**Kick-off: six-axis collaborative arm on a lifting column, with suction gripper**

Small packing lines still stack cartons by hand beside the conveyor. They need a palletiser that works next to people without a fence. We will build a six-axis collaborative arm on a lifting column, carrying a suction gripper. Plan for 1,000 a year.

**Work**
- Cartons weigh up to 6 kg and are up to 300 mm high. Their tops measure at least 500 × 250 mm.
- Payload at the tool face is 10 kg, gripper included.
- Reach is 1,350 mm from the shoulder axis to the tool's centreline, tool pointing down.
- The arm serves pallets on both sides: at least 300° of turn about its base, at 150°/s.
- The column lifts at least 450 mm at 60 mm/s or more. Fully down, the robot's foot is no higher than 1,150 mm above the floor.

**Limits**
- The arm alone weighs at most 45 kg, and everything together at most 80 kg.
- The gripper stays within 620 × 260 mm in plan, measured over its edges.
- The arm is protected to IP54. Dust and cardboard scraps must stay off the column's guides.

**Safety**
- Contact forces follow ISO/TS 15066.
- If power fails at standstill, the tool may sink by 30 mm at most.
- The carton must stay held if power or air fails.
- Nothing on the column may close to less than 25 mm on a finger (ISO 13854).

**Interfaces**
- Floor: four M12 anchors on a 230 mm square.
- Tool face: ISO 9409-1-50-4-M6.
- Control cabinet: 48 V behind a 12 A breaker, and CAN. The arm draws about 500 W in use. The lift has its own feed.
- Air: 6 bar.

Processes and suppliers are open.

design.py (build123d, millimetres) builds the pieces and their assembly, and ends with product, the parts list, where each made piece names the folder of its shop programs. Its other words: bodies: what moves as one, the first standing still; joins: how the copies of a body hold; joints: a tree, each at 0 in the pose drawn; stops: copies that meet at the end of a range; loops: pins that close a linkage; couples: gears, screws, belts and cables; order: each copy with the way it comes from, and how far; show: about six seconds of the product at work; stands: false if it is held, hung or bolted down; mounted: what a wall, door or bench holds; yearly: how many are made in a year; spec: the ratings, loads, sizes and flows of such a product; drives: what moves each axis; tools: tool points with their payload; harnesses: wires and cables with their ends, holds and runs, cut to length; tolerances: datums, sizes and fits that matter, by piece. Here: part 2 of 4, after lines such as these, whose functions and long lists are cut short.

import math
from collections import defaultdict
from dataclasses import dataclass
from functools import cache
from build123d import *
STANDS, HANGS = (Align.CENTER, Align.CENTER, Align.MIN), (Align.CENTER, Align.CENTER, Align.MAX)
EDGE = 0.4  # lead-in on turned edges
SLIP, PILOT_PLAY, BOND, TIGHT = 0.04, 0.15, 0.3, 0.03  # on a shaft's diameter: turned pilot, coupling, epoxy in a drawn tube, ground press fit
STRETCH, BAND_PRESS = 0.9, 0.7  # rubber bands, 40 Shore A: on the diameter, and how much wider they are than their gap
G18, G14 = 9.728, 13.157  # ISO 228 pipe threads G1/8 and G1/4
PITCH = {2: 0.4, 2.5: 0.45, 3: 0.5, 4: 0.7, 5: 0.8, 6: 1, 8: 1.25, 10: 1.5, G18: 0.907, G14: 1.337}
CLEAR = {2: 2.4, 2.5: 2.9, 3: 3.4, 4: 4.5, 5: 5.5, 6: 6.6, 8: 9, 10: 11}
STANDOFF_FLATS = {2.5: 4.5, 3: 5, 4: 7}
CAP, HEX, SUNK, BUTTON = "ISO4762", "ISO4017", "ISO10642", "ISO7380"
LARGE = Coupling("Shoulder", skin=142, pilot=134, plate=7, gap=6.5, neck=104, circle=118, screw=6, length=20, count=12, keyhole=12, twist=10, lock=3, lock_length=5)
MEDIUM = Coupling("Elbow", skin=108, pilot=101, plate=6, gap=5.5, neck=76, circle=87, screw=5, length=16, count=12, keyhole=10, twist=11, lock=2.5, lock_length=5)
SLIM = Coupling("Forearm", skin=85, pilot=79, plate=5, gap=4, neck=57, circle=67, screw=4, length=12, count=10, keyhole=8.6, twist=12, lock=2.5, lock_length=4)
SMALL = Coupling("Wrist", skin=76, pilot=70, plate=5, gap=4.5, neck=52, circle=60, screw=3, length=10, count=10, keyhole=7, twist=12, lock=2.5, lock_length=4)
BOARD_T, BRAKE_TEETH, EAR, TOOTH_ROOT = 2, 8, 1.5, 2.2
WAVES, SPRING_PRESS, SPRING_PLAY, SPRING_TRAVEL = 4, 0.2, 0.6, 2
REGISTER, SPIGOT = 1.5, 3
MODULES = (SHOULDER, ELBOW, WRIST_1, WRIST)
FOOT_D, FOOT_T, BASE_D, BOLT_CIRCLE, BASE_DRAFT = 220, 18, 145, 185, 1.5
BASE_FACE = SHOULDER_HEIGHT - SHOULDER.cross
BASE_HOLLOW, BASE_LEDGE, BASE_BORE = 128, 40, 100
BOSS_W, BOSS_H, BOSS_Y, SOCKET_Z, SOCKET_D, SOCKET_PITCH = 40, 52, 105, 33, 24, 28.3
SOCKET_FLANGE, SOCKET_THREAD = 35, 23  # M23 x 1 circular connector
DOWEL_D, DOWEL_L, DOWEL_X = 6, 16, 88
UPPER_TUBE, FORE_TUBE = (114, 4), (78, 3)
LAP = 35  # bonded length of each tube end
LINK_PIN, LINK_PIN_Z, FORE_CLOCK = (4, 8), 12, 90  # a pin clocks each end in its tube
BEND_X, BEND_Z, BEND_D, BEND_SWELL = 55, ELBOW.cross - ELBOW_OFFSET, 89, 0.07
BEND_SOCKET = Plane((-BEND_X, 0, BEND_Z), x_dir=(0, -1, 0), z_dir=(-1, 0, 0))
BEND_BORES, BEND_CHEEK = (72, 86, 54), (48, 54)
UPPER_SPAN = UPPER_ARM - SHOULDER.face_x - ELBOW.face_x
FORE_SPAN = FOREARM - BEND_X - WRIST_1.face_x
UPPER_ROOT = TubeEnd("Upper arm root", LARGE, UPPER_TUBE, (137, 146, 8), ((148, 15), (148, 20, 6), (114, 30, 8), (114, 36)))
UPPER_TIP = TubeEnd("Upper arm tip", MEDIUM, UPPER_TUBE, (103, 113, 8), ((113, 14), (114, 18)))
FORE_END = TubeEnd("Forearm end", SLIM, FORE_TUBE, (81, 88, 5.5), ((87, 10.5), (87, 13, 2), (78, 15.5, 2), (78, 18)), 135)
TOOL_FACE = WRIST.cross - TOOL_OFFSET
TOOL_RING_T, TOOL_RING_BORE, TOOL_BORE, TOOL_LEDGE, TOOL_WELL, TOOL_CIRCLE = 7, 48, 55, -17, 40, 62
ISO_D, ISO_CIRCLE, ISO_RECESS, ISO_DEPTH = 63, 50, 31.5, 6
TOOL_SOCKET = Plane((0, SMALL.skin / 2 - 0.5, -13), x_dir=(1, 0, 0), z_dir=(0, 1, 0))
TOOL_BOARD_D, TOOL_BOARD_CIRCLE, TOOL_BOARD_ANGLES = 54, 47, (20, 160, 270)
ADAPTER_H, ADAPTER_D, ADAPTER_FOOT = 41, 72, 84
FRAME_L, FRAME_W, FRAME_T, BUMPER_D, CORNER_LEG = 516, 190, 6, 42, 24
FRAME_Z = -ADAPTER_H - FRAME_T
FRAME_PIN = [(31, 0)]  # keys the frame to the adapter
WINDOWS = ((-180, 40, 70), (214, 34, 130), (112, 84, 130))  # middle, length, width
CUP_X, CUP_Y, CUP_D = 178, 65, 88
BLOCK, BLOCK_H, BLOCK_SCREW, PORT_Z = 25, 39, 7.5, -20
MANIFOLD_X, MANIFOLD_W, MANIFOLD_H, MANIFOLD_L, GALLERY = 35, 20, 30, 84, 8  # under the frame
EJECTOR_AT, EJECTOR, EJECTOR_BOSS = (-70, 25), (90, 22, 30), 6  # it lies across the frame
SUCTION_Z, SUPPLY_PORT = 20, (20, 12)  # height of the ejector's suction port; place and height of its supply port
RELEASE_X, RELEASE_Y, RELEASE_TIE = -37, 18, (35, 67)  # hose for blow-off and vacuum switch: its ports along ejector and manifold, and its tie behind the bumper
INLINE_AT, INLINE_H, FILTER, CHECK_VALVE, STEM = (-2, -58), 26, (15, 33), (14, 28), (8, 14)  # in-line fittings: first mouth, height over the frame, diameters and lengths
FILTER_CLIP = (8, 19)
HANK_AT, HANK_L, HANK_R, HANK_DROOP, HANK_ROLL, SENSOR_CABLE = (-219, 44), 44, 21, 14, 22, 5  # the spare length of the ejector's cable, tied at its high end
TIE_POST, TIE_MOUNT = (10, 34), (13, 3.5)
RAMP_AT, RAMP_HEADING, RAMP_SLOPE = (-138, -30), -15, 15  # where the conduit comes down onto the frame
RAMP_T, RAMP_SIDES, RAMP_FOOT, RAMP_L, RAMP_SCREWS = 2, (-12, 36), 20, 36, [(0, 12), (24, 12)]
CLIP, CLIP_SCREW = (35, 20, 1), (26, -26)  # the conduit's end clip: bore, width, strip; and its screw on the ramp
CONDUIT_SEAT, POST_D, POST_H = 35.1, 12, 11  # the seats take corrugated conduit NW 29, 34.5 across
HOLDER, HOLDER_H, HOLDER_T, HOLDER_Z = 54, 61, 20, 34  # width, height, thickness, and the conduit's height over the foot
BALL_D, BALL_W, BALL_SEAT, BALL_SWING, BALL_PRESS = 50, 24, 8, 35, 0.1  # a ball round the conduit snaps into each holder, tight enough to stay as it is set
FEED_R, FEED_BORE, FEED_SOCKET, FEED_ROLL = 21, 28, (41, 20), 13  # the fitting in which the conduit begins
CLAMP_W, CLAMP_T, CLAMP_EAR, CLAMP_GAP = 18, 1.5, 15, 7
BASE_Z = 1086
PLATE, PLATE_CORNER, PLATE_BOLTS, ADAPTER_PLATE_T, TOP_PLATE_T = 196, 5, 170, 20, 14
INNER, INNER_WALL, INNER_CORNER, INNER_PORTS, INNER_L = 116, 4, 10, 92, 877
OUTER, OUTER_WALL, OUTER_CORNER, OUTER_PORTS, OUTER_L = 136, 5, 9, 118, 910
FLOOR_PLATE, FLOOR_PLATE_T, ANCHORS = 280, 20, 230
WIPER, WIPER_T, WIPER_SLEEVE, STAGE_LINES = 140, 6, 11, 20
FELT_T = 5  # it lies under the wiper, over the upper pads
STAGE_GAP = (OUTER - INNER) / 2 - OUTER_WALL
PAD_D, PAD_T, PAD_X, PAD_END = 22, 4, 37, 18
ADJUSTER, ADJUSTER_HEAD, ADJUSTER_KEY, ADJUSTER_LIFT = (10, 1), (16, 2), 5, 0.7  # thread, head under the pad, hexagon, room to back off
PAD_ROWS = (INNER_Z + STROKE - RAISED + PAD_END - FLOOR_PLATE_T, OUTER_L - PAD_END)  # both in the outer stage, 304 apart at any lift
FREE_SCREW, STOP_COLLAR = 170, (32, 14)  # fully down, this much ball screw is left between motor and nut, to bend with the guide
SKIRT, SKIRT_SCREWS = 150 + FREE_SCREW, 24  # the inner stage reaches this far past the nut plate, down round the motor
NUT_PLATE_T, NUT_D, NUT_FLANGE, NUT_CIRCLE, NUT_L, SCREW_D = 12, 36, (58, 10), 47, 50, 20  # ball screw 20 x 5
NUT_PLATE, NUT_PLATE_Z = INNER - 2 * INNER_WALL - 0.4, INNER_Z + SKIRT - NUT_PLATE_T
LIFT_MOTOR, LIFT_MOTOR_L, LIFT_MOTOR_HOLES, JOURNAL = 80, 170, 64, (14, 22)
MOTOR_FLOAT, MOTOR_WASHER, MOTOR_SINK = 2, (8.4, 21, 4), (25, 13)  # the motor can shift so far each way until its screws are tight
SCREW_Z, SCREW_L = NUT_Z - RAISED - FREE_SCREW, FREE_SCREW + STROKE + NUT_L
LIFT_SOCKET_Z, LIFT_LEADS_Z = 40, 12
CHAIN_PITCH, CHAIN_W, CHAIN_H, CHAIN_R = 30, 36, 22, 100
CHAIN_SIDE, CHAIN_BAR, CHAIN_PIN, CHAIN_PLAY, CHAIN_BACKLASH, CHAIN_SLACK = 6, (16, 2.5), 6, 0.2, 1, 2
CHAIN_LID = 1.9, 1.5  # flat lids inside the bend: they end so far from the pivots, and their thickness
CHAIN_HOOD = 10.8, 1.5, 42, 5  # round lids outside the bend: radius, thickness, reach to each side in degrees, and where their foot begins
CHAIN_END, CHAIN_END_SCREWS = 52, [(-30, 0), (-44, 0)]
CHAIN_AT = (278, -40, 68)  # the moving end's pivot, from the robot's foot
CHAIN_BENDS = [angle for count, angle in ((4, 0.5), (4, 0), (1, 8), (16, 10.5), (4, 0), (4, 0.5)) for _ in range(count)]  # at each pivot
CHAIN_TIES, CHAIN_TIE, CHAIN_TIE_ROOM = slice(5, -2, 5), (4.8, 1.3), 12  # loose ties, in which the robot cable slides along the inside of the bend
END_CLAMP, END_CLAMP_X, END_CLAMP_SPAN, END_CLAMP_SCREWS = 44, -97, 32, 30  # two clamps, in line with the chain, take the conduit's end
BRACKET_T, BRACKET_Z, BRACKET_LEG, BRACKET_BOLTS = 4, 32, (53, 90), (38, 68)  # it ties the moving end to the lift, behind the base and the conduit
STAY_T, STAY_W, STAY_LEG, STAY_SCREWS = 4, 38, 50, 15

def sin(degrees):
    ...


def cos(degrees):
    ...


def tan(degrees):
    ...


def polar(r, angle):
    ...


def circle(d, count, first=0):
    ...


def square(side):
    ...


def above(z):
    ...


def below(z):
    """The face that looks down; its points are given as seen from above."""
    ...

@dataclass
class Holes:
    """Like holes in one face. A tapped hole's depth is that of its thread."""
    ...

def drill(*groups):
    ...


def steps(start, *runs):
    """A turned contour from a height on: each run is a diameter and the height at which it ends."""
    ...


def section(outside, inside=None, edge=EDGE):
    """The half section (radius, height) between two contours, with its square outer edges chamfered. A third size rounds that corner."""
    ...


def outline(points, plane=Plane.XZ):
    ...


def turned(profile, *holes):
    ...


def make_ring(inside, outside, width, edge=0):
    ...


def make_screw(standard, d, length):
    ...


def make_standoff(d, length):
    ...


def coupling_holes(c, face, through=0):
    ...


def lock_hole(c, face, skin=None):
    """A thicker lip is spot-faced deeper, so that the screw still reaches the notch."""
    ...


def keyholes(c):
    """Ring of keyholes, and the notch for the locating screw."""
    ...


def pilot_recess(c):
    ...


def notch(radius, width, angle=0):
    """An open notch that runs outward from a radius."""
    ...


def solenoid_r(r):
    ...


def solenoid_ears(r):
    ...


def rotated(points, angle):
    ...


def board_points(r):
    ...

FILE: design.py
@cache
def make_clutch_spring(r):
    """Two turns, crest to crest, drawn a little higher than they sit."""
    inside, outside, middle = r.hub + SPRING_PLAY, r.spring[0], (r.spring[1] + SPRING_PRESS) / 2
    t = r.spring[1] / 5
    with BuildPart() as part:
        for side in (1, -1):
            for k in range(6 * WAVES + 1):
                angle = k * 60 / WAVES
                rise = 0.45 * t + (middle - 0.95 * t) * (0, 0, 0.5, 1, 1, 0.5)[k % 6]
                with BuildSketch(Plane.XZ.rotated((0, 0, angle))):
                    with Locations(((inside + outside) / 4, middle + side * rise)):
                        Rectangle((outside - inside) / 2, t)
            loft(ruled=True)
    return part.part


def pin_face(r):
    """The solenoid's nose, over the end shield."""
    return Plane((solenoid_r(r), 0, r.hub_z - r.shield + r.wheel_z + r.wheel[1] / 2), x_dir=(0, 1, 0), z_dir=(-1, 0, 0))


@cache
def make_solenoid(r):
    length, width, height, pin, stroke = r.solenoid
    with BuildPart() as part:
        with Locations((solenoid_r(r) + length / 2, 0)):
            Box(length, width, height, align=STANDS)
            Box(2.4 * r.screw, width + 4 * r.screw + 1.5, EAR, align=STANDS)
        drill(Holes("ears", above(EAR), solenoid_ears(r), CLEAR[r.screw], EAR), Holes("guide", pin_face(r), [(0, 0)], pin + 0.1, 3))
        with Locations(pin_face(r).offset(-3)):  # room for the armature
            Cylinder(pin / 2 + 1.05, stroke + 3, align=HANGS, mode=Mode.SUBTRACT)
    return part.part


@cache
def make_brake_pin(r):
    """Drawn pulled in, as when the joint is powered."""
    pin, stroke = r.solenoid[3:]
    return turned(section(steps(-stroke - 6, (pin + 2, -stroke - 3), (pin, 1)), edge=0.3))


def board_notches(r):
    """For the bus wires, the motor's and the brake's leads, and the cap's standoffs."""
    edge, posts = r.board_d / 2, min(m.post_circle for m in MODULES if m.rear is r) / 2
    wide = STANDOFF_FLATS[r.post] + 3
    return [(edge - 7, r.way, 0), (edge - 7, r.way, r.leads_angle), (edge - 5, 6, r.solenoid_angle), *[(posts - wide / 2, wide, angle) for angle in r.post_angles]]


def driver_outline(r):
    with BuildSketch() as sketch:
        Circle(r.board_d / 2)
        Circle(r.tube_bore / 2, mode=Mode.SUBTRACT)
        for sizes in board_notches(r):
            add(notch(*sizes), mode=Mode.SUBTRACT)
    return sketch.sketch


@cache
def make_driver_board(r):
    with BuildPart() as part:
        extrude(driver_outline(r), BOARD_T)
        drill(Holes("screws", above(BOARD_T), board_points(r), r.board_screw + 0.2, BOARD_T))
    return part.part


# ---------------------------------------------------------------- base and links

BASE_SOCKET = Plane((0, 0, BASE_FACE), x_dir=(0, 1, 0), z_dir=(0, 0, 1))
BOSS_FACE = Plane((0, -BOSS_Y, SOCKET_Z), x_dir=(1, 0, 0), z_dir=(0, -1, 0))
BASE_TOP = BASE_FACE + LARGE.plate


@cache
def base_casting(stock=0):
    def drafted(d, height):
        return d + 2 * height * tan(BASE_DRAFT)

    outside = [(drafted(FOOT_D, stock), -stock), (drafted(FOOT_D, -FOOT_T), FOOT_T), (drafted(BASE_D, BASE_TOP - FOOT_T), FOOT_T), (drafted(BASE_D, -stock), BASE_TOP + stock)]
    inside = [(drafted(BASE_HOLLOW, 2 * (BASE_LEDGE + stock)), -stock), (BASE_HOLLOW, BASE_LEDGE), (drafted(BASE_BORE, 2 * (BASE_TOP - BASE_LEDGE)), BASE_LEDGE), (drafted(BASE_BORE, -2 * stock), BASE_TOP + stock)]
    with BuildPart() as part:
        with BuildSketch(Plane.XZ) as half:
            add(outline(section(outside, inside, 0), Plane.XY))
            fillet(half.vertices().filter_by_position(Axis.Y, FOOT_T, BASE_LEDGE), 2)
        revolve(axis=Axis.Z)
        with BuildSketch(above(FOOT_T - 4)):  # boss for the socket
            with Locations((0, -BASE_HOLLOW / 2 - 3)):
                RectangleRounded(BOSS_W + 2, BOSS_Y - BASE_HOLLOW / 2 - 0.5, 3, align=(Align.CENTER, Align.MAX))
        extrude(amount=BOSS_H - FOOT_T + 4, taper=BASE_DRAFT)
    return part.part


def base_holes():
    return {"bolts": Holes("foot bolts", above(FOOT_T), circle(BOLT_CIRCLE, 4, 45), CLEAR[10], FOOT_T, through=True, counterbore=(21, 1)),
            "dowels": Holes("dowels", below(0), [(DOWEL_X, 0), (-DOWEL_X, 0)], DOWEL_D + 0.1, DOWEL_L / 2 + 1),
            "socket": Holes("socket", BOSS_FACE, [(0, 0)], SOCKET_D, BOSS_Y - BASE_BORE / 2 + 4, through=True),
            "screws": Holes("socket screws", BOSS_FACE, square(SOCKET_PITCH), 3, 7, "tapped")}


@cache
def make_base():
    with BuildPart() as part:
        add(base_casting())
        sole, *_, lip = part.faces().filter_by(Plane.XY).sort_by(Axis.Z)
        chamfer([sole.outer_wire().edge(), lip.outer_wire().edge()], EDGE)
        with Locations(BASE_SOCKET):
            add(pilot_recess(LARGE), mode=Mode.SUBTRACT)
        split(bisect_by=BOSS_FACE, keep=Keep.BOTTOM)
        drill(*base_holes().values(), coupling_holes(LARGE, BASE_SOCKET), lock_hole(LARGE, BASE_SOCKET, BASE_D))
    return part.part


@cache
def make_flange_socket():
    with BuildPart() as part:
        with BuildSketch():
            RectangleRounded(SOCKET_FLANGE, SOCKET_FLANGE, 3)
        extrude(amount=3)
        revolve(outline(section(steps(-12, (SOCKET_D - 0.5, 0), (SOCKET_THREAD, 16)))), Axis.Z)
        drill(Holes("screws", above(3), square(SOCKET_PITCH), CLEAR[3], 3))
    return part.part


PLUG_L = 62


@cache
def make_base_plug():
    with BuildPart() as part:
        revolve(outline(section(steps(7, (30, 22), (26, 40), (20, 50), (15, PLUG_L)), steps(7, (SOCKET_THREAD, 16), (0, PLUG_L)), 1)), Axis.Z)
        with BuildSketch(above(43)):  # gland nut
            RegularPolygon(11, 6, major_radius=False)
        extrude(amount=6)
        with PolarLocations(15.3, 18):  # flutes of the coupling nut
            Cylinder(1, 22, align=STANDS, mode=Mode.SUBTRACT)
    return part.part


def tube_end_profile(e):
    c, (d, wall) = e.coupling, e.tube
    top, spigot = e.shoulder + LAP, d - 2 * wall - BOND
    outside = [*steps(0, (c.pilot - PILOT_PLAY, c.plate), (c.neck, c.plate + c.gap), (e.band[0], c.plate + e.band[2])), *e.flare, (spigot, e.shoulder), (spigot, top)]
    return section(outside, steps(0, (c.neck - 12, e.shoulder), (d - 2 * wall - 6, top)))


def link_pin_hole(tube, angle, z):
    face = Plane((*polar(tube[0] / 2, angle), z), x_dir=(0, 0, 1), z_dir=(*polar(1, angle), 0))
    return Holes("clocking pin", face, [(0, 0)], *LINK_PIN, "reamed", True)


def tube_end_pin(e):
    return link_pin_hole(e.tube, e.pin_angle, e.shoulder + LINK_PIN_Z)


@cache
def make_tube_end(e):
    with BuildPart() as part:
        revolve(outline(tube_end_profile(e)), Axis.Z)
        extrude(keyholes(e.coupling), e.coupling.plate, mode=Mode.SUBTRACT)
        drill(tube_end_pin(e))
    return part.part


def make_link_band(e):
    return make_ring(e.band[0] - STRETCH, e.band[1], e.band[2] + BAND_PRESS)


UPPER_TUBE_L = UPPER_SPAN - UPPER_ROOT.shoulder - UPPER_TIP.shoulder
FORE_TUBE_L = FORE_SPAN - 2 * FORE_END.shoulder


def tube_profile(tube, length):
    """Faced square, with a lead-in at each end."""
    bore = tube[0] - 2 * tube[1]
    return section(steps(0, (tube[0], length)), [(bore + 1, 0), (bore, 0.5), (bore, length - 0.5), (bore + 1, length)], 0)


def tube_pins(e, length):
    return [link_pin_hole(e.tube, e.pin_angle, z) for z in (LINK_PIN_Z, length - LINK_PIN_Z)]


def make_upper_arm_tube():
    return turned(tube_profile(UPPER_TUBE, UPPER_TUBE_L), *tube_pins(UPPER_ROOT, UPPER_TUBE_L))


def make_forearm_tube():
    return turned(tube_profile(FORE_TUBE, FORE_TUBE_L), *tube_pins(FORE_END, FORE_TUBE_L))


def bend_section(angle):
    """Plane and outside diameter of the elbow bend, from the joint (0) round to the forearm (90)."""
    pivot = Vector(-BEND_X - SLIM.plate, 0, MEDIUM.plate)
    inner, outer = [pivot + Vector((-pivot.X + side * MEDIUM.skin / 2) * cos(angle), 0, (BEND_Z - pivot.Z - side * BEND_D / 2) * sin(angle)) for side in (-1, 1)]
    outer += (outer - pivot) * BEND_SWELL * sin(2 * angle) ** 2
    return Plane((inner + outer) / 2, x_dir=inner - outer, z_dir=(outer - inner).cross(Vector(0, 1, 0))), (outer - inner).length


@cache
def bend_body(hollow=False):
    first, middle, last = BEND_BORES
    bores = (first, first + 3, middle - 4, middle, middle - 10, last + 6, last)
    with BuildPart() as part:
        for angle, bore in zip(range(0, 91, 15), bores):
            plane, d = bend_section(angle)
            with BuildSketch(plane):
                Circle((bore if hollow else d) / 2)
        loft()
    return part.part


BEND_FACES = ((MEDIUM, Plane.XY, MEDIUM.skin), (SLIM, BEND_SOCKET, BEND_D))


@cache
def bend_hollow():
    """The passage, less a cheek in the throat that takes the innermost screws."""
    with BuildPart() as part:
        add(bend_body(True))
        with BuildSketch(Plane.XZ):
            with Locations((-BEND_X, 0)):
                RectangleRounded(*BEND_CHEEK, 10)
        extrude(amount=BEND_D, both=True, mode=Mode.SUBTRACT)
    return part.part


@cache
def make_elbow_bend():
    with BuildPart() as part:
        add(bend_body())
        add(bend_hollow(), mode=Mode.SUBTRACT)
        for c, face, skin in BEND_FACES:
            with Locations(face):
                add(pilot_recess(c), mode=Mode.SUBTRACT)
            drill(coupling_holes(c, face), lock_hole(c, face, skin))
    return part.part


# ---------------------------------------------------------------- tool end

TOOL_POINTS = circle(TOOL_CIRCLE, SMALL.count, SMALL.first + 180 / SMALL.count)
TOOL_BOARD_POINTS = [polar(TOOL_BOARD_CIRCLE / 2, angle) for angle in TOOL_BOARD_ANGLES]
ISO_POINTS, ISO_PIN = circle(ISO_CIRCLE, 4, 45), [(ISO_CIRCLE / 2, 0)]
TOOL_SCREWS = [p for p in TOOL_POINTS if p[1] < 0 or abs(p[0]) > 8]  # none over the socket


def tool_ring_profile():
    low = -TOOL_RING_T - REGISTER
    return section(steps(low, (TOOL_BORE - SLIP, -TOOL_RING_T), (SMALL.skin, SMALL.plate)), steps(low, (TOOL_RING_BORE, 0), (SMALL.pilot, SMALL.plate)))


def tool_ring_holes():
    return coupling_holes(SMALL, Plane.XY, TOOL_RING_T), Holes("body screws", Plane.XY, TOOL_SCREWS, CLEAR[2.5], TOOL_RING_T, through=True, countersink=5.9)


@cache
def make_tool_ring():
    return turned(tool_ring_profile(), *tool_ring_holes(), lock_hole(SMALL, Plane.XY))


def tool_flange_profile():
    step = TOOL_FACE + ISO_DEPTH
    outside = [(ISO_D, TOOL_FACE), (ISO_D, step), (SMALL.skin - 4, step), (SMALL.skin, step + 2), (SMALL.skin, -TOOL_RING_T)]
    return section(outside, steps(TOOL_FACE, (ISO_RECESS, step), (0, step + 4), (TOOL_WELL, TOOL_LEDGE), (TOOL_BORE, -TOOL_RING_T)))


def tool_flange_holes():
    return {"tool": Holes("tool screws", below(TOOL_FACE), ISO_POINTS, 6, 9.5, "tapped"), "pin": Holes("tool pin", below(TOOL_FACE), ISO_PIN, 6, 8, "reamed"),
            "ring": Holes("ring screws", above(-TOOL_RING_T), TOOL_SCREWS, 2.5, 6, "tapped"), "board": Holes("board screws", above(TOOL_LEDGE), TOOL_BOARD_POINTS, 2, 4.2, "tapped"),
            "socket": Holes("socket", TOOL_SOCKET.offset(0.5), [(0, 0)], 8, 11.5, "tapped", True, (10, 0.5), fine=1)}  # M8 x 1, IEC 61076-2-104


@cache
def make_tool_flange():
    return turned(tool_flange_profile(), *tool_flange_holes().values())


@cache
def make_tool_board():
    with BuildPart() as part:
        Cylinder(TOOL_BOARD_D / 2, BOARD_T, align=STANDS)
        drill(Holes("screws", above(BOARD_T), TOOL_BOARD_POINTS, 2.2, BOARD_T))
    return part.part


def make_tool_socket():
    return turned(section(steps(-6, (8, 0), (9.6, 3), (8, 10))))


TOOL_PLUG_L = 32


def make_tool_plug():
    return turned(section(steps(3.5, (11, 15), (9.5, 26), (7, TOOL_PLUG_L)), steps(3.5, (8, 10), (0, TOOL_PLUG_L))))


# ---------------------------------------------------------------- gripper

CUPS = [(x * CUP_X, y * CUP_Y) for x, y in square(2)]
BLOCK_POINTS = [(BLOCK_SCREW, BLOCK_SCREW), (-BLOCK_SCREW, -BLOCK_SCREW)]
MANIFOLD_POINTS = [(0, 34), (0, -34)]
EJECTOR_POINTS = [(-30, 0), (30, 0)]
EJECTOR_SEAT = Pos(*EJECTOR_AT, FRAME_Z + FRAME_T) * Rot(0, 0, -90)
INLINE = Pos(*INLINE_AT, FRAME_Z + FRAME_T + INLINE_H) * Rot(0, 90, 0)
FILTER_CLIP_AT = (INLINE_AT[0] + FILTER[1] / 2, INLINE_AT[1])
FITTING_L, TEE_L = 18, 24


def shifted(points, *origins):
    return [(x + u, y + v) for u, v in origins for x, y in points]


def adapter_profile():
    low, high, spigot = -ADAPTER_H - 4, ISO_DEPTH - 1, ISO_RECESS - SLIP
    outside = steps(low, (spigot, -ADAPTER_H), (ADAPTER_FOOT, 10 - ADAPTER_H), (ADAPTER_D, 0), (spigot, high))
    return section(outside, steps(low, (24, high)))


def adapter_holes():
    return (Holes("tool screws", Plane.XY, ISO_POINTS, CLEAR[6], ADAPTER_H, through=True), Holes("tool pin", Plane.XY, ISO_PIN, DOWEL_D, 9, "reamed"),
            Holes("frame pin", below(-ADAPTER_H), FRAME_PIN, DOWEL_D, DOWEL_L - FRAME_T, "reamed"))


@cache
def make_gripper_adapter():
    return turned(adapter_profile(), *adapter_holes())


def frame_outline():
    holes = ((ISO_RECESS - 0.8, [(0, 0)]), (CLEAR[6], ISO_POINTS), (CLEAR[5], shifted(BLOCK_POINTS, *CUPS)), (CLEAR[5], [FILTER_CLIP_AT, HANK_AT]),
             (CLEAR[5], shifted(rotated(RAMP_SCREWS, RAMP_HEADING), RAMP_AT)),
             (CLEAR[5], shifted(MANIFOLD_POINTS, (MANIFOLD_X, 0)) + shifted(rotated(EJECTOR_POINTS, 90), EJECTOR_AT)))
    with BuildSketch() as sketch:
        RectangleRounded(FRAME_L, FRAME_W, 5)
        for x, length, width in WINDOWS:
            with Locations((x, 0)):
                RectangleRounded(length, width, 12, mode=Mode.SUBTRACT)
        for d, points in holes:
            with Locations(*points):
                Circle(d / 2, mode=Mode.SUBTRACT)
    return sketch.sketch


def frame_windows(side):
    return side.inner_wires().sort_by(SortBy.LENGTH)[-len(WINDOWS):]


def frame_holes():
    return Holes("spigot", above(FRAME_T), [(0, 0)], ISO_RECESS, FRAME_T, "bored", True), Holes("pin", above(FRAME_T), FRAME_PIN, DOWEL_D + 0.1, FRAME_T, through=True)


@cache
def make_gripper_frame():
    with BuildPart() as part:
        extrude(frame_outline(), FRAME_T)
        chamfer([edge for side in part.faces().filter_by(Plane.XY) for window in frame_windows(side) for edge in window.edges()], EDGE)  # the bumper covers the outer edge
        drill(*frame_holes())
    return part.part


def bumper_section():
    """Round foam, slit to its middle to take the frame's edge."""
    with BuildSketch() as sketch:
        Circle(BUMPER_D / 2)
        Rectangle(BUMPER_D, FRAME_T, align=(Align.MIN, Align.CENTER), mode=Mode.SUBTRACT)
    return sketch.sketch


@cache
def make_bumper(side):
    with BuildPart() as part:
        extrude(Plane.YZ * bumper_section(), side / 2 - CORNER_LEG, both=True)
    return part.part


@cache
def make_corner_guard():
    """On the frame's corner, with its legs along -x and +y."""
    with BuildPart() as part:
        with BuildSketch(Plane.YZ):
            Circle(BUMPER_D / 2)
            split(bisect_by=Plane.YZ, keep=Keep.BOTTOM)
        revolve(axis=Axis.Z, revolution_arc=90)
        extrude(Plane.YZ * bumper_section(), -CORNER_LEG)
        extrude(Plane.YZ.rotated((0, 0, 90)) * bumper_section(), CORNER_LEG)
    return part.part


def block_holes():
    side = Plane((BLOCK / 2, 0, PORT_Z), x_dir=(0, 1, 0), z_dir=(1, 0, 0))
    return (Holes("frame screws", Plane.XY, BLOCK_POINTS, 5, 11.5, "tapped"), Holes("cup port", below(-BLOCK_H), [(0, 0)], G14, 11, "tapped"),
            Holes("passage", below(-BLOCK_H), [(0, 0)], GALLERY, BLOCK_H + PORT_Z + 7), Holes("hose port", side, [(0, 0)], G18, 9.5, "tapped"))


@cache
def make_cup_block():
    with BuildPart() as part:
        Box(BLOCK, BLOCK, BLOCK_H, align=HANGS)
        drill(*block_holes())
    return part.part


MANIFOLD_ENDS = [Plane((0, side * MANIFOLD_L / 2, PORT_Z), x_dir=(1, 0, 0), z_dir=(0, side, 0)) for side in (1, -1)]
MANIFOLD_INLET = Plane((MANIFOLD_W / 2, 0, PORT_Z), x_dir=(0, 1, 0), z_dir=(1, 0, 0))


def manifold_holes():
    return (*[Holes("tee port", end, [(0, 0)], G18, 8, "tapped") for end in MANIFOLD_ENDS], *[Holes("gallery", end, [(0, 0)], GALLERY, MANIFOLD_L / 2) for end in MANIFOLD_ENDS],
            Holes("frame screws", Plane.XY, MANIFOLD_POINTS, 5, 11.5, "tapped"), Holes("inlet and release port", MANIFOLD_INLET, [(0, 0), (RELEASE_Y, 0)], G18, 7, "tapped"))


@cache
def make_manifold():
    with BuildPart() as part:
        Box(MANIFOLD_W, MANIFOLD_L, MANIFOLD_H, align=HANGS)
        drill(*manifold_holes())
    return part.part


@cache
def make_suction_cup():
    """Bellows cup of one and a half folds on its G1/4 stud."""
    outside = [(CUP_D - 8, -60), (CUP_D - 8, -58.5), (61, -50, 5), (CUP_D + 3, -39.5, 2.5), (74, -35, 8), (62, -23, 10), (48, -22), (46, -9, 2), (20, -9), (20, 0), (G14, 0), (G14, 8)]
    inside = [(CUP_D - 12, -60), (54, -50, 7), (CUP_D - 8, -39.5), (58, -28), (GALLERY, -26), (GALLERY, 8)]
    with BuildPart() as part:
        revolve(outline(section(outside, inside, 0)), Axis.Z)
        with BuildSketch():
            RegularPolygon(11, 6, major_radius=False)
        extrude(amount=-9)
    return part.part


@cache
def make_hose_fitting():
    return turned(section(steps(-6, (G18, 0), (14, FITTING_L - 3), (12, FITTING_L)), steps(-6, (6, FITTING_L))))


def push_in_end(d, mouth, inward):
    """Contour of a push-in port: release ring, its neck, and the collar."""
    return [(size, mouth + inward * z) for size, z in steps(0, (d - 2, 1.5), (d - 4.5, 2.5), (d, 6.5))][::inward]


def make_inline_filter():
    d, length = FILTER
    outside = [*push_in_end(d + 1, 0, 1), *steps(6.5, (d, length - 6.5)), *push_in_end(d - 1, length, -1)]
    return turned(section(outside, steps(0, (6, length - STEM[1]), (STEM[0], length))))


def make_check_valve():
    """Its stem is pushed into the filter's port."""
    d, length = CHECK_VALVE
    outside = [*steps(-STEM[1], (STEM[0], 0.5), (d + 3, 5.5), (d, length - 6.5)), *push_in_end(d + 1, length, -1)]
    return turned(section(outside, steps(-STEM[1], (6, length))))


def make_filter_clip():
    (width, across), r = FILTER_CLIP, FILTER[0] / 2
    with BuildPart() as part:
        with BuildSketch(Plane.YZ):
            RectangleRounded(across, INLINE_H + r / 2, 1, align=(Align.CENTER, Align.MIN))
            with Locations((0, INLINE_H)):
                Circle(r, mode=Mode.SUBTRACT)
        extrude(amount=width / 2, both=True)
        drill(Holes("screw", below(0), [(0, 0)], 5, 8))
    return part.part


@cache
def make_tee_fitting():
    reach = CUP_Y - MANIFOLD_L / 2
    run = [*push_in_end(15, -TEE_L, 1), *steps(6.5 - TEE_L, (16, TEE_L - 6.5)), *push_in_end(15, TEE_L, -1)]
    with BuildPart() as part:
        revolve(outline(section(steps(-6, (G18, 0), (14, 10), (11, reach)))), Axis.Z)
        with Locations((0, 0, reach)):
            add(turned(section(run)), rotation=(0, 90, 0))
            Cylinder(3, 2 * TEE_L, rotation=(0, 90, 0), mode=Mode.SUBTRACT)
            Cylinder(2.8, reach + 6, align=HANGS, mode=Mode.SUBTRACT)
    return part.part


EJECTOR_RELEASE = Plane((RELEASE_X, EJECTOR[1] / 2, SUPPLY_PORT[1]), z_dir=(0, 1, 0))


@cache
def make_ejector():
    (length, width, height), (x, z) = EJECTOR, SUPPLY_PORT
    ports = Plane((length / 2, 0, SUCTION_Z), z_dir=(1, 0, 0)), Plane((x, -width / 2, z), z_dir=(0, -1, 0)), EJECTOR_RELEASE
    with BuildPart() as part:
        Box(length, width, height, align=STANDS)
        fillet(part.edges().filter_by(Axis.X).group_by(Axis.Z)[-1], 2)
        for port, depth in zip(ports, (length / 2 - x, width / 2, width / 2)):
            with Locations(port.offset(EJECTOR_BOSS)):
                Cylinder(7, EJECTOR_BOSS, align=HANGS)
                Cylinder(3, EJECTOR_BOSS + depth, align=HANGS, mode=Mode.SUBTRACT)
        with Locations((x, 0, z - 4)):  # nozzle chamber
            Cylinder(4, height - z - 1, align=STANDS, mode=Mode.SUBTRACT)
        with Locations((0, 0, height)), GridLocations(10, 0, 8, 1):  # silencer
            Box(4, width, 12, mode=Mode.SUBTRACT)
        with Locations((-length / 2 + 2, 0, height)):  # pad for a tie mount
            Box(TIE_MOUNT[0] + 3, width - 4, 6, align=(Align.MIN, Align.CENTER, Align.MAX))
        drill(Holes("screws", below(0), EJECTOR_POINTS, 5, 8))
    return part.part


def make_tie_post():
    d, height = TIE_POST
    with BuildPart() as part:
        revolve(outline(section(steps(0, (d + 4, 3), (d, height)))), Axis.Z)
        with Locations((0, 0, height - 3)):
            Box(d, 4, 2, mode=Mode.SUBTRACT)
        drill(Holes("screw", below(0), [(0, 0)], 5, 8))
    return part.part


def make_tie_mount():
    side, height = TIE_MOUNT
    with BuildPart() as part:
        Box(side, side, 1, align=STANDS)
        Box(4, side - 4, height, align=STANDS)
        with Locations((0, 0, 1)):
            Box(side, 4, height - 2, align=STANDS, mode=Mode.SUBTRACT)
    return part.part


# ---------------------------------------------------------------- conduit clamps

def ear_hole_x(tube):
    return tube[0] / 2 + CLAMP_EAR - 7


@cache
def make_band_clamp(tube):
    r = tube[0] / 2
    with BuildPart() as part:
        with BuildSketch() as strip:
            Circle(r + CLAMP_T)
            Rectangle(r + CLAMP_EAR, CLAMP_GAP + 2 * CLAMP_T, align=(Align.MIN, Align.CENTER))
            fillet(strip.vertices().filter_by_position(Axis.X, 0, r + 2), CLAMP_T)
            Circle(r, mode=Mode.SUBTRACT)
            Rectangle(2 * r, CLAMP_GAP, align=(Align.MIN, Align.CENTER), mode=Mode.SUBTRACT)
            fillet(strip.vertices().filter_by_position(Axis.X, 0, r), 2 * CLAMP_T)
        extrude(amount=CLAMP_W / 2, both=True)
        with Locations((ear_hole_x(tube), 0)):
            Cylinder(CLEAR[5] / 2, 2 * CLAMP_GAP, rotation=(90, 0, 0), mode=Mode.SUBTRACT)
    return part.part


POST_THREAD, POST_NECK, POST_STUD = 8, 6.4, 8


def post_profile():
    return section(steps(0, (POST_D, POST_H), (POST_NECK, POST_H + 2), (POST_THREAD, POST_H + POST_STUD)), edge=0.6)


@cache
def make_holder_post():
    return turned(post_profile())


@cache
def make_conduit_holder():
    throat = math.sqrt(BALL_D ** 2 - BALL_SEAT ** 2) / 2
    with BuildPart() as part:
        with BuildSketch(Plane.XZ):
            RectangleRounded(HOLDER, HOLDER_H, 2, align=(Align.CENTER, Align.MIN))
        extrude(amount=HOLDER_T / 2, both=True)
        with Locations((0, 0, HOLDER_Z)), GridLocations(0, HOLDER_T, 1, 2):  # the lid is narrower than the foot
            Box(HOLDER, 8, HOLDER, align=STANDS, mode=Mode.SUBTRACT)
        with BuildSketch(above(HOLDER_Z)):  # the ball's seat, flared on both sides
            with BuildLine():
                seat = ThreePointArc((throat, -BALL_SEAT / 2), (BALL_D / 2, 0), (throat, BALL_SEAT / 2))
                mouth = throat + (HOLDER_T - BALL_SEAT) / 2 * tan(BALL_SWING)
                Polyline(seat @ 1, (mouth, HOLDER_T / 2), (0, HOLDER_T / 2), (0, -HOLDER_T / 2), (mouth, -HOLDER_T / 2), seat @ 0)
            make_face()
        revolve(axis=Axis((0, 0, HOLDER_Z), (0, 1, 0)), mode=Mode.SUBTRACT)
        drill(Holes("post", below(0), [(0, 0)], POST_THREAD, POST_STUD + 0.3))
    return part.part

@cache
def make_conduit_ball():
    with BuildPart() as part:
        with BuildSketch(Plane.XZ):
            Circle((BALL_D + BALL_PRESS) / 2)
            with Locations((CONDUIT_SEAT / 2, 0)):
                Rectangle(BALL_D, BALL_W, align=(Align.MIN, Align.CENTER), mode=Mode.INTERSECT)
        revolve(axis=Axis.Z)
    return part.part


FEED_MOUTH = Plane((-FEED_R, FEED_R, 0), x_dir=(1, 0, 0), z_dir=(0, 1, 0))


def make_conduit_elbow():
    """Its shank lies along x, and its socket opens toward y."""
    d, depth = FEED_SOCKET
    with BuildPart() as part:
        with BuildSketch(Plane.YZ, mode=Mode.PRIVATE) as wall:
            Circle(CONDUIT_SEAT / 2)
            Circle(FEED_BORE / 2, mode=Mode.SUBTRACT)
        extrude(wall.sketch, END_CLAMP_SPAN + HOLDER_T + 1)
        revolve(wall.sketch, Axis((0, FEED_R, 0), (0, 0, -1)), 90)
        with Locations(FEED_MOUTH):
            add(turned(section(steps(0, (d, depth + 2)), steps(0, (FEED_BORE, 2), (CONDUIT_SEAT, depth + 2)))))
    return part.part


@cache
def make_end_clamp():
    with BuildPart() as part:
        with BuildSketch(Plane.XZ):
            with Locations((0, END_CLAMP / 2)):
                RectangleRounded(END_CLAMP, END_CLAMP, 1.5)
                Circle(CONDUIT_SEAT / 2, mode=Mode.SUBTRACT)
        extrude(amount=HOLDER_T / 2, both=True)
        with BuildSketch(Plane.YZ):  # waisted where the lid snaps onto the foot
            with Locations((0, 0.6 * END_CLAMP)), GridLocations(HOLDER_T, 0, 2, 1):
                Polygon((3, 0), (0, 8), (-3, 0), (0, -8))
        extrude(amount=END_CLAMP, both=True, mode=Mode.SUBTRACT)
        drill(Holes("screws", below(0), circle(END_CLAMP_SCREWS, 2), 4, 8))
    return part.part


RAMP_FACE = Plane((0, 0, RAMP_T), x_dir=(1, 0, 0), z_dir=(0, sin(RAMP_SLOPE), cos(RAMP_SLOPE)))


def make_conduit_ramp():
    tip, under = (tuple(RAMP_FACE.from_local_coords((0, -RAMP_L, z)))[1:] for z in (0, -RAMP_T))
    side = [(-RAMP_T * tan(RAMP_SLOPE / 2), 0, 2 * RAMP_T), (RAMP_FOOT, 0), (RAMP_FOOT, RAMP_T), (0, RAMP_T, RAMP_T), tip, under]
    with BuildPart() as part:
        extrude(outline(side, Plane.YZ.offset(RAMP_SIDES[0])), RAMP_SIDES[1] - RAMP_SIDES[0])
        drill(Holes("frame screws", above(RAMP_T), RAMP_SCREWS, CLEAR[5], RAMP_T), Holes("clip screw", RAMP_FACE, [CLIP_SCREW], CLEAR[5], RAMP_T))
    return part.part


def make_conduit_clip():
    bore, width, t = CLIP
    with BuildPart() as part:
        with BuildSketch(Plane.XZ):
            Rectangle(CLIP_SCREW[0] + 8, 2 * t, align=(Align.MIN, Align.MIN))
            with Locations((0, bore / 2 + t)):
                Circle(bore / 2 + t)
                Circle(bore / 2, mode=Mode.SUBTRACT)
        extrude(amount=width / 2, both=True)
        drill(Holes("screw", above(2 * t), [(CLIP_SCREW[0], 0)], CLEAR[5], 2 * t))
    return part.part


# ---------------------------------------------------------------- column

def octagon(side, corner):
    return [p for k in range(4) for p in rotated([(side / 2, corner - side / 2), (side / 2, side / 2 - corner)], 90 * k)]


def hollow_corner(side, wall, ports):
    return side - 2 * wall - ports + 9


def stage_lines(side):
    return [p for angle in (0, 180) for p in rotated([(-side / 2, STAGE_LINES), (STAGE_LINES, -side / 2)], angle)]


def stage_section(side, wall, corner, ports):
    """Square extrusion with a line on each face and a screw port in each corner."""
    with BuildSketch() as sketch:
        Polygon(*octagon(side, corner), align=None)
        with BuildSketch(mode=Mode.SUBTRACT) as hollow:
            Polygon(*octagon(side - 2 * wall, hollow_corner(side, wall, ports)), align=None)
            fillet(hollow.vertices(), 2)
        with Locations(*stage_lines(side)):
            Circle(1, mode=Mode.SUBTRACT)
        with Locations(*square(ports)):
            Circle(3.4, mode=Mode.SUBTRACT)
    return sketch.sketch


INNER_STAGE, OUTER_STAGE = (INNER, INNER_WALL, INNER_CORNER, INNER_PORTS), (OUTER, OUTER_WALL, OUTER_CORNER, OUTER_PORTS)


def pad_faces(side, z):
    return [Plane((*polar(side / 2, angle), z), x_dir=(*polar(1, angle + 90), 0), z_dir=(*polar(1, angle), 0)) for angle in (0, 90, 180, 270)]


def end_holes(ports, length):
    return [Holes("end screws", face, square(ports), 8, 22, "tapped") for face in (below(0), above(length))]


def inner_stage_holes():
    faces = pad_faces(INNER, SKIRT - NUT_PLATE_T / 2)
    return end_holes(INNER_PORTS, INNER_L)[1], *[Holes("nut plate screws", face, circle(SKIRT_SCREWS, 2), CLEAR[6], INNER_WALL + 3, through=True) for face in faces]


def outer_stage_holes():
    side = pad_faces(OUTER, LIFT_SOCKET_Z)[0]
    stay = Holes("chain stay", pad_faces(OUTER, STAY.position.Z + STAY_FACE.origin.Z - FLOOR_PLATE_T)[0], shifted(STAY_POINTS, (CHAIN_AT[1], 0)), 4, OUTER_WALL, "tapped", True)
    return (stay, Holes("socket", side, [(0, 0)], SOCKET_D, OUTER_WALL + 6, through=True), Holes("socket screws", side, square(SOCKET_PITCH), 3, OUTER_WALL, "tapped", True), *end_holes(OUTER_PORTS, OUTER_L),
            *[Holes("pad adjusters", face, circle(2 * PAD_X, 2), ADJUSTER[0], OUTER_WALL, "tapped", True, fine=ADJUSTER[1]) for z in PAD_ROWS for face in pad_faces(OUTER, z)])


def stage(sizes, length, holes):
    with BuildPart() as part:
        extrude(stage_section(*sizes), length)
        drill(*holes)
    return part.part


def make_inner_stage():
    return stage(INNER_STAGE, INNER_L, inner_stage_holes())


def make_outer_stage():
    return stage(OUTER_STAGE, OUTER_L, outer_stage_holes())


ADJUSTER_TOP = ADJUSTER_LIFT + ADJUSTER_HEAD[1]  # heights of pad and adjuster count inward from the outer stage's wall


def pad_profile():
    back = STAGE_GAP - PAD_T
    return section([(PAD_D - 3, back), (PAD_D, back + 1.5), (PAD_D, STAGE_GAP)], steps(back, (ADJUSTER_HEAD[0] - 0.1, ADJUSTER_TOP), (0, STAGE_GAP)), 0.3)


@cache
def make_slide_pad():
    return turned(pad_profile())


def adjuster_profile():
    d, pitch = ADJUSTER
    return section(steps(-OUTER_WALL - 0.5, (d, ADJUSTER_LIFT - 1.5 * pitch), (d - 1.4 * pitch, ADJUSTER_LIFT), (ADJUSTER_HEAD[0], ADJUSTER_TOP)), edge=0.3)


@cache
def make_pad_adjuster():
    with BuildPart() as part:
        revolve(outline(adjuster_profile()), Axis.Z)
        with BuildSketch():
            RegularPolygon(ADJUSTER_KEY / 2, 6, major_radius=False)
        extrude(amount=2 * OUTER_WALL, both=True, mode=Mode.SUBTRACT)
    return part.part


def wiper_outline():
    with BuildSketch() as sketch:
        Polygon(*octagon(WIPER, OUTER_CORNER), align=None)
        Polygon(*octagon(INNER + 1, INNER_CORNER), align=None, mode=Mode.SUBTRACT)
        fillet(sketch.vertices(), 2)
        with Locations(*square(OUTER_PORTS)):
            Circle(WIPER_SLEEVE / 2 + 0.15, mode=Mode.SUBTRACT)
    return sketch.sketch


def make_wiper():
    with BuildPart() as part:
        extrude(wiper_outline(), WIPER_T)
    return part.part


def make_wiper_felt():
    """Drawn as it sits, pressed onto the inner stage and into the line on each of its faces."""
    with BuildSketch() as ring:
        Polygon(*octagon(OUTER - 2 * OUTER_WALL, hollow_corner(OUTER, OUTER_WALL, OUTER_PORTS)), align=None)
        fillet(ring.vertices(), 2)
        with BuildSketch(mode=Mode.SUBTRACT):
            Polygon(*octagon(INNER, INNER_CORNER), align=None)
            with Locations(*stage_lines(INNER)):
                Circle(1, mode=Mode.SUBTRACT)
    with BuildPart() as part:
        extrude(ring.sketch, FELT_T)
    return part.part


NUT_POINTS = circle(NUT_CIRCLE, 4, 45)
SINK = (15, 9)  # counterbore for M8
PLATES = {  # side, corner, thickness, holes
    "Floor plate": (FLOOR_PLATE, 15, FLOOR_PLATE_T, (
        Holes("anchors", above(FLOOR_PLATE_T), square(ANCHORS), 13.5, FLOOR_PLATE_T, through=True, countersink=15),
        Holes("stage screws", below(0), square(OUTER_PORTS), CLEAR[8], FLOOR_PLATE_T, through=True, counterbore=SINK),
        Holes("motor screws", below(0), square(LIFT_MOTOR_HOLES), 8 + 2 * MOTOR_FLOAT, FLOOR_PLATE_T, through=True, counterbore=MOTOR_SINK))),
    "Nut plate": (NUT_PLATE, hollow_corner(INNER, INNER_WALL, INNER_PORTS) + 1, NUT_PLATE_T, (
        Holes("nut", below(0), [(0, 0)], NUT_D + 0.5, NUT_PLATE_T, through=True),
        *[Holes("stage screws", face, circle(SKIRT_SCREWS, 2), 6, 14, "tapped") for face in pad_faces(NUT_PLATE, NUT_PLATE_T / 2)],
        Holes("nut screws", below(0), NUT_POINTS, 6, NUT_PLATE_T, "tapped", True))),
    "Top plate": (PLATE, PLATE_CORNER, TOP_PLATE_T, (
        Holes("corner bolts", above(TOP_PLATE_T), square(PLATE_BOLTS), CLEAR[8], TOP_PLATE_T, through=True),
        Holes("stage screws", above(TOP_PLATE_T), square(INNER_PORTS), CLEAR[8], TOP_PLATE_T, through=True, counterbore=SINK))),
    "Adapter plate": (PLATE, PLATE_CORNER, ADAPTER_PLATE_T, (
        Holes("corner bolts", above(ADAPTER_PLATE_T), square(PLATE_BOLTS), CLEAR[8], ADAPTER_PLATE_T, through=True, counterbore=SINK),
        Holes("foot bolts", above(ADAPTER_PLATE_T), circle(BOLT_CIRCLE, 4, 45), 10, ADAPTER_PLATE_T, "tapped", True),
        Holes("chain bracket", pad_faces(PLATE, ADAPTER_PLATE_T / 2)[0], [(y, 0) for y in BRACKET_BOLTS], 6, 14, "tapped"),
        Holes("dowels", above(ADAPTER_PLATE_T), [(DOWEL_X, 0), (-DOWEL_X, 0)], DOWEL_D, DOWEL_L / 2, "reamed"))),
}


def make_plate(name):
    side, corner, thickness, holes = PLATES[name]
    with BuildPart() as part:
        extrude(outline(octagon(side, corner), Plane.XY), thickness)
        chamfer(part.edges().filter_by(Plane.XY), EDGE)
        drill(*holes)
    return part.part


def make_lift_motor():
    with BuildPart() as part:
        extrude(outline(octagon(LIFT_MOTOR, 5), Plane.XY), LIFT_MOTOR_L)
        drill(Holes("screws", below(0), square(LIFT_MOTOR_HOLES), 8, 14), Holes("output", above(LIFT_MOTOR_L), [(0, 0)], 30.1, 30))
    return part.part


def cross_hole(z):
    return Holes("cross pin", Plane((20, 0, z), x_dir=(0, 1, 0), z_dir=(1, 0, 0)), [(0, 0)], 5, 40)


def make_lift_motor_shaft():
    low = FLOOR_PLATE_T + LIFT_MOTOR_L - 30 - SCREW_Z
    return turned(section(steps(low, (30, 0)), steps(low, (0, -JOURNAL[1] - 1), (JOURNAL[0], 0))), cross_hole(-JOURNAL[1] / 2))


def make_ball_screw():
    return turned(section(steps(-JOURNAL[1], (JOURNAL[0], 0), (SCREW_D, SCREW_L))), cross_hole(-JOURNAL[1] / 2), cross_hole(FREE_SCREW - STOP_COLLAR[1] / 2), Holes("stop", above(SCREW_L), [(0, 0)], 8, 20))


def make_stop_collar():
    return turned(section(steps(0, STOP_COLLAR), steps(0, (SCREW_D + SLIP, STOP_COLLAR[1]))), cross_hole(STOP_COLLAR[1] / 2))


def make_ball_nut():
    return turned(section(steps(0, NUT_FLANGE, (NUT_D, NUT_L)), steps(0, (SCREW_D + 0.1, NUT_L))), Holes("screws", above(NUT_FLANGE[1]), NUT_POINTS, CLEAR[6], NUT_FLANGE[1]))


# ---------------------------------------------------------------- energy chain

def chain_frames():
    """Of each link, and last of the fixed end."""
    frames = [MOVING_END * Rot(0, CHAIN_BENDS[0], 0)]
    for angle in CHAIN_BENDS[1:]:
        frames.append(frames[-1] * Pos(CHAIN_PITCH, 0) * Rot(0, angle, 0))
    return frames


MOVING_END = Pos(0, 0, BASE_Z) * Pos(*CHAIN_AT)
*LINKS, FIXED_END = chain_frames()
END_CLAMPS = [(END_CLAMP_X - k * END_CLAMP_SPAN, 0) for k in (0, 1)]
END_CLAMP_POINTS = shifted(circle(END_CLAMP_SCREWS, 2, 90), *END_CLAMPS)
BRACKET_FACE = Plane((PLATE / 2 + BRACKET_T, 0, 0), x_dir=(0, 0, 1), z_dir=(-1, 0, 0))
BRACKET_POINTS = [(-ADAPTER_PLATE_T / 2, y) for y in BRACKET_BOLTS]
BRACKET_EDGES = PLATE / 2 + 2 * BRACKET_T, CHAIN_AT[1] + END_CLAMP / 2 + 3 * BRACKET_T  # where the arm bends down into the leg, and up into the web
BRACKET_FOLD = [CHAIN_AT[0] + x + side * HOLDER_T / 2 for (x, _), side in zip(END_CLAMPS[::-1], (-1, 1))]
BRACKET_TOP = CHAIN_AT[2] + CHAIN_H / 2
STAY = Pos(OUTER / 2, CHAIN_AT[1], FIXED_END.position.Z - CHAIN_H / 2)
STAY_FACE = Plane((STAY_T, 0, STAY_SCREWS / 2 + 10 - STAY_LEG), x_dir=(0, 1, 0), z_dir=(1, 0, 0))
STAY_POINTS, STAY_REACH = shifted(square(STAY_SCREWS), (4.5, 0)), FIXED_END.position.X - OUTER / 2


def chain_hood():
    """Round lid about the eyes, on the outside of the bend. It dips under the neighbour's bar, and clears it at any angle."""
    (r, t, reach, foot), wide = CHAIN_HOOD, CHAIN_W - 2 * CHAIN_SIDE - 2 * CHAIN_PLAY
    with BuildPart() as part:
        with BuildSketch(Plane.XZ):
            Circle(r)
            Circle(r - t, mode=Mode.SUBTRACT)
            Polygon((0, 0), (2 * r * tan(reach), 2 * r), (-2 * r * tan(reach), 2 * r), align=None, mode=Mode.INTERSECT)
        extrude(amount=wide / 2, both=True)
        with Locations((foot, 0, CHAIN_H / 2)):  # joins it to its own bar
            Box(CHAIN_H / 3, wide, CHAIN_BAR[1], align=(Align.MIN, Align.CENTER, Align.MAX))
    return part.part


def chain_cheeks(side, eyes=(), pins=()):
    """Both sides of a link. At an eye the outer half of the side is left, at a pin the inner half."""
    half = CHAIN_SIDE / 2
    with BuildPart() as part:
        extrude(Plane.XZ.offset(CHAIN_W / 2 - half) * side, half, both=True)
        for x, outward in [(x, -1) for x in eyes] + [(x, 1) for x in pins]:
            with BuildSketch(Plane.XZ.offset(CHAIN_W / 2 - half - outward * CHAIN_PLAY / 2)):
                with Locations((x, 0)):
                    Circle(CHAIN_H / 2 + CHAIN_PLAY)
                    Rectangle(CHAIN_PITCH - CHAIN_BAR[0], CHAIN_H)
                    if outward > 0:
                        Circle(CHAIN_PIN / 2, mode=Mode.SUBTRACT)
            extrude(amount=outward * CHAIN_SIDE, mode=Mode.SUBTRACT)
        drill(*[Holes("eye", Plane.XZ.offset(CHAIN_W / 2), [(x, 0)], CHAIN_PIN + CHAIN_PLAY, CHAIN_SIDE) for x in eyes])
        mirror(about=Plane.XZ)
    return part.part


@cache
def make_chain_link():
    with BuildSketch() as side:
        SlotCenterPoint((CHAIN_PITCH / 2, 0), (0, 0), CHAIN_H)
    with BuildPart() as part:
        add(chain_cheeks(side.sketch, [0], [CHAIN_PITCH]))
        with Locations(*[(CHAIN_PITCH / 2, 0, z * (CHAIN_H - CHAIN_BAR[1]) / 2) for z in (1, -1)]):
            Box(CHAIN_BAR[0], CHAIN_W - 2 * CHAIN_SIDE, CHAIN_BAR[1])
        with Locations((CHAIN_PITCH / 2, 0, (CHAIN_LID[1] - CHAIN_H) / 2)):
            Box(CHAIN_PITCH - 2 * CHAIN_LID[0], CHAIN_W - 2 * CHAIN_SIDE - 2 * CHAIN_PLAY, CHAIN_LID[1])
        add(chain_hood())
    return part.part


def make_chain_end(toward):
    """The end bracket with pins (-1) or eyes (1): tapered sides, a foot, and a bar to tie the hose to."""
    top, full, inside, t = CHAIN_H / 2, (CHAIN_PITCH + CHAIN_BAR[0]) / 2, CHAIN_W - 2 * CHAIN_SIDE, CHAIN_BAR[1]
    with BuildSketch() as side:
        add(outline([(toward * x, z) for x, z in ((0, -top), (full, -top), (CHAIN_END, top - 2 * t), (CHAIN_END, top), (0, top))][::toward], Plane.XY))
        Circle(top)
    with BuildPart() as part:
        add(chain_cheeks(side.sketch, **{"eyes" if toward > 0 else "pins": [0]}))
        for end, z in ((CHAIN_END, top - t / 2), (full, t / 2 - top)):
            with Locations((toward * (top + end) / 2, 0, z)):
                Box(end - top, inside, t)
        with Locations((toward * (CHAIN_LID[0] + full) / 2, 0, (CHAIN_LID[1] - CHAIN_H) / 2)):
            Box(full - CHAIN_LID[0], inside - 2 * CHAIN_PLAY, CHAIN_LID[1])
        if toward > 0:
            add(chain_hood())
        else:  # the bar reaches as near to the pivot as a link's, over the first link's round lid
            with Locations(((CHAIN_BAR[0] - CHAIN_PITCH) / 2, 0, top)):
                Box(5, inside - 2 * CHAIN_PLAY, t, align=(Align.MAX, Align.CENTER, Align.MAX))
        drill(Holes("screws", above(top), [(-toward * x, y) for x, y in CHAIN_END_SCREWS], CLEAR[5], t))
    return part.part


def make_chain_tie():
    (width, t), x, z, low = CHAIN_TIE, CHAIN_W / 2, CHAIN_H / 2, -CHAIN_H / 2 - CHAIN_TIE_ROOM
    with BuildPart() as part:
        with BuildSketch(Plane.YZ):
            inside = Polygon((x, z), (-x, z), (-x, -z), (-CHAIN_TIE_ROOM / 3, low), (CHAIN_TIE_ROOM / 3, low), (x, -z), align=None)
            offset(amount=t)
            add(inside, mode=Mode.SUBTRACT)
        extrude(amount=width / 2, both=True)
        with Locations((0, 0, low)):
            Box(width + 3, width + 2, width + 1, align=HANGS)
    return part.part


def bracket_leg():
    """On the adapter plate's side, with x upward: it rises beside the foot's rim."""
    (near, far), toe, low, top = BRACKET_LEG, BRACKET_BOLTS[0] - 10, -ADAPTER_PLATE_T, BRACKET_Z - BRACKET_T
    with BuildSketch() as sketch:
        add(outline([(low, toe, 3), (-1, toe, 3), (-1, near, 2), (top, near), (top, far), (low, far, 3)], Plane.XY))
        with Locations(*BRACKET_POINTS):
            Circle(CLEAR[6] / 2, mode=Mode.SUBTRACT)
    return sketch.sketch


def bracket_arm():
    """From above, about the robot's foot: it passes under the conduit."""
    (x, y), (left, right), (near, far) = BRACKET_EDGES, BRACKET_FOLD, BRACKET_LEG
    return outline([(left, y), (right, y), (right, y + 20, 10), (x + 30, far, 10), (x, far), (x, near), (x + 16, near, 6), (left, y + 30, 10)], Plane.XY)


def bracket_strap():
    """From above, about the chain's pivot: as wide as the clamps, with a tongue for the chain's end."""
    (near, far), wide, narrow = (x - CHAIN_AT[0] for x in BRACKET_FOLD), END_CLAMP / 2, CHAIN_W / 2 - CHAIN_SIDE
    corners = [(near, -wide, 2), (far, -wide, 2), (far, -narrow, 4), (-CHAIN_H, -narrow, 3), (-CHAIN_H, narrow, 3), (far, narrow, 4), (far, wide), (near, wide)]
    with BuildSketch() as sketch:
        add(outline(corners, Plane.XY))
        with Locations(*CHAIN_END_SCREWS):
            Circle(CLEAR[5] / 2, mode=Mode.SUBTRACT)
    return sketch.sketch


def bracket_holes():
    """Near a fold, so drilled after bending."""
    return Holes("clamp screws", above(BRACKET_TOP + BRACKET_T), shifted(END_CLAMP_POINTS, CHAIN_AT[:2]), CLEAR[4], BRACKET_T, through=True)


def make_chain_bracket():
    t, (x, y), (left, right), (near, far), z, top = BRACKET_T, BRACKET_EDGES, BRACKET_FOLD, BRACKET_LEG, BRACKET_Z, BRACKET_TOP
    folds = ((Plane((x, near, z - t), x_dir=(-1, 0, 0), z_dir=(0, 1, 0)), far - near),
             (Plane((left, y, z + 2 * t), x_dir=(0, -1, 0), z_dir=(1, 0, 0)), right - left),
             (Plane((left, y - 3 * t, top - t), x_dir=(0, 1, 0), z_dir=(1, 0, 0)), right - left))
    with BuildPart() as part:
        extrude(above(z) * bracket_arm(), t, (0, 0, 1))
        with Locations((left, y - 2 * t, z + 2 * t)):  # the web
            Box(right - left, t, top - z - 3 * t, align=Align.MIN)
        for plane, width in folds:
            with BuildSketch(plane):
                Circle(2 * t)
                Circle(t, mode=Mode.SUBTRACT)
                Rectangle(2 * t, 2 * t, align=Align.MIN, mode=Mode.INTERSECT)
            extrude(amount=width)
        extrude(BRACKET_FACE * bracket_leg(), t, (-1, 0, 0))
        extrude(Pos(*CHAIN_AT[:2], top) * bracket_strap(), t, (0, 0, 1))
        drill(bracket_holes())
    return part.part


def chain_stay_outline(start=0):
    """From above, with x from the outer stage's face."""
    with BuildSketch() as sketch:
        with Locations((start, 0)):
            Rectangle(STAY_REACH - CHAIN_H / 2 - start, STAY_W, align=(Align.MIN, Align.CENTER))
        fillet(sketch.vertices().group_by(Axis.X)[-1], 6)
        with Locations(*shifted(CHAIN_END_SCREWS, (STAY_REACH, 0))):
            Circle(CLEAR[5] / 2, mode=Mode.SUBTRACT)
    return sketch.sketch


def make_chain_stay():
    t = STAY_T
    with BuildPart() as part:
        extrude(outline([(0, -STAY_LEG), (t, -STAY_LEG), (t, -t, t), (STAY_REACH, -t), (STAY_REACH, 0), (0, 0, 2 * t)]), STAY_REACH, both=True)
        extrude(chain_stay_outline(), -STAY_LEG, mode=Mode.INTERSECT)
        drill(Holes("screws", STAY_FACE, STAY_POINTS, CLEAR[4], t))
    return part.part


# ---------------------------------------------------------------- parts list, places, joins and order

ORANGE, BLACK, ANODISED, BRIGHT, RUBBER = "#f58a55 paint", "#2b2b2f paint", "black anodised", "aluminium", "black rubber"
ALLOY, CASTING, PROFILE = "aluminium 6061-T6", "aluminium A356", "aluminium 6063-T6"
HERE, OVER = Location(), Rot(180, 0, 0)
PIECES, SHAPES, PLACES, BODIES = {}, {}, defaultdict(list), defaultdict(list, column=[])
JOINS, JOINTS, PINS, STOPS, COUPLES, DRIVES = [], [], [], [], [], []


def made(name, material, finish, *shape, **more):
    PIECES[name], SHAPES[name] = {"folder": name.lower().replace(" ", "_"), "material": material, "finish": finish, **more}, shape
    return name


def bought(name, sold_as, finish, grams, *shape, **more):
    PIECES[name], SHAPES[name] = {"bought": sold_as, "finish": finish, **({"grams": grams} if grams else {}), **more}, shape
    return name


def screw(standard, d, length, locked=True):
    kind = {CAP: "Cap screw", HEX: "Coupling screw", SUNK: "Countersunk screw", BUTTON: "Button screw"}[standard]
    return bought(f"{kind} M{d}x{length}" + ", thread lock" * locked, f"{standard} M{d}x{length}", "blackened steel", None, make_screw, standard, d, length)


def steel_grams(inside, outside, width):
    return round(0.00785 * math.pi / 4 * (outside ** 2 - inside ** 2) * width, 2)


def thread(d, start, end, male=False, fine=0):
    return {"male": male, "d": d, "pitch": fine or PITCH[d], "from": list(start), "to": list(end)}


def tapped(d, points, start, end):
    return [thread(d, (*p, start), (*p, end)) for p in points]


def standoff(d, length):
    length, stud = round(length, 1), 2 * d
    return bought(f"Standoff M{d}x{length:g}", f"hexagon spacer, male and female, M{d} x {length:g}, stud {stud:g} long", "nickel steel", round(0.0053 * STANDOFF_FLATS[d] ** 2 * length, 1), make_standoff, d, length,
                  material="steel", threads=[thread(d, (0, 0, 0), (0, 0, -stud), True), thread(d, (0, 0, length), (0, 0, length - 2.5 * d))])


def point(frame, x=0, y=0, z=0):
    return [round(v, 3) for v in (frame * Pos(x, y, z)).position]


def way(frame, x=0, y=0, z=0):
    return [round(v, 6) for v in ((frame * Pos(x, y, z)).position - frame.position).normalized()]


def put(piece, body, place):
    PLACES[piece].append(place)
    BODIES[body].append(f"{piece}-{len(PLACES[piece])}")
    return BODIES[body][-1]


def join(kind, *pairs):
    JOINS.extend([a, b, kind] for a, b in pairs)
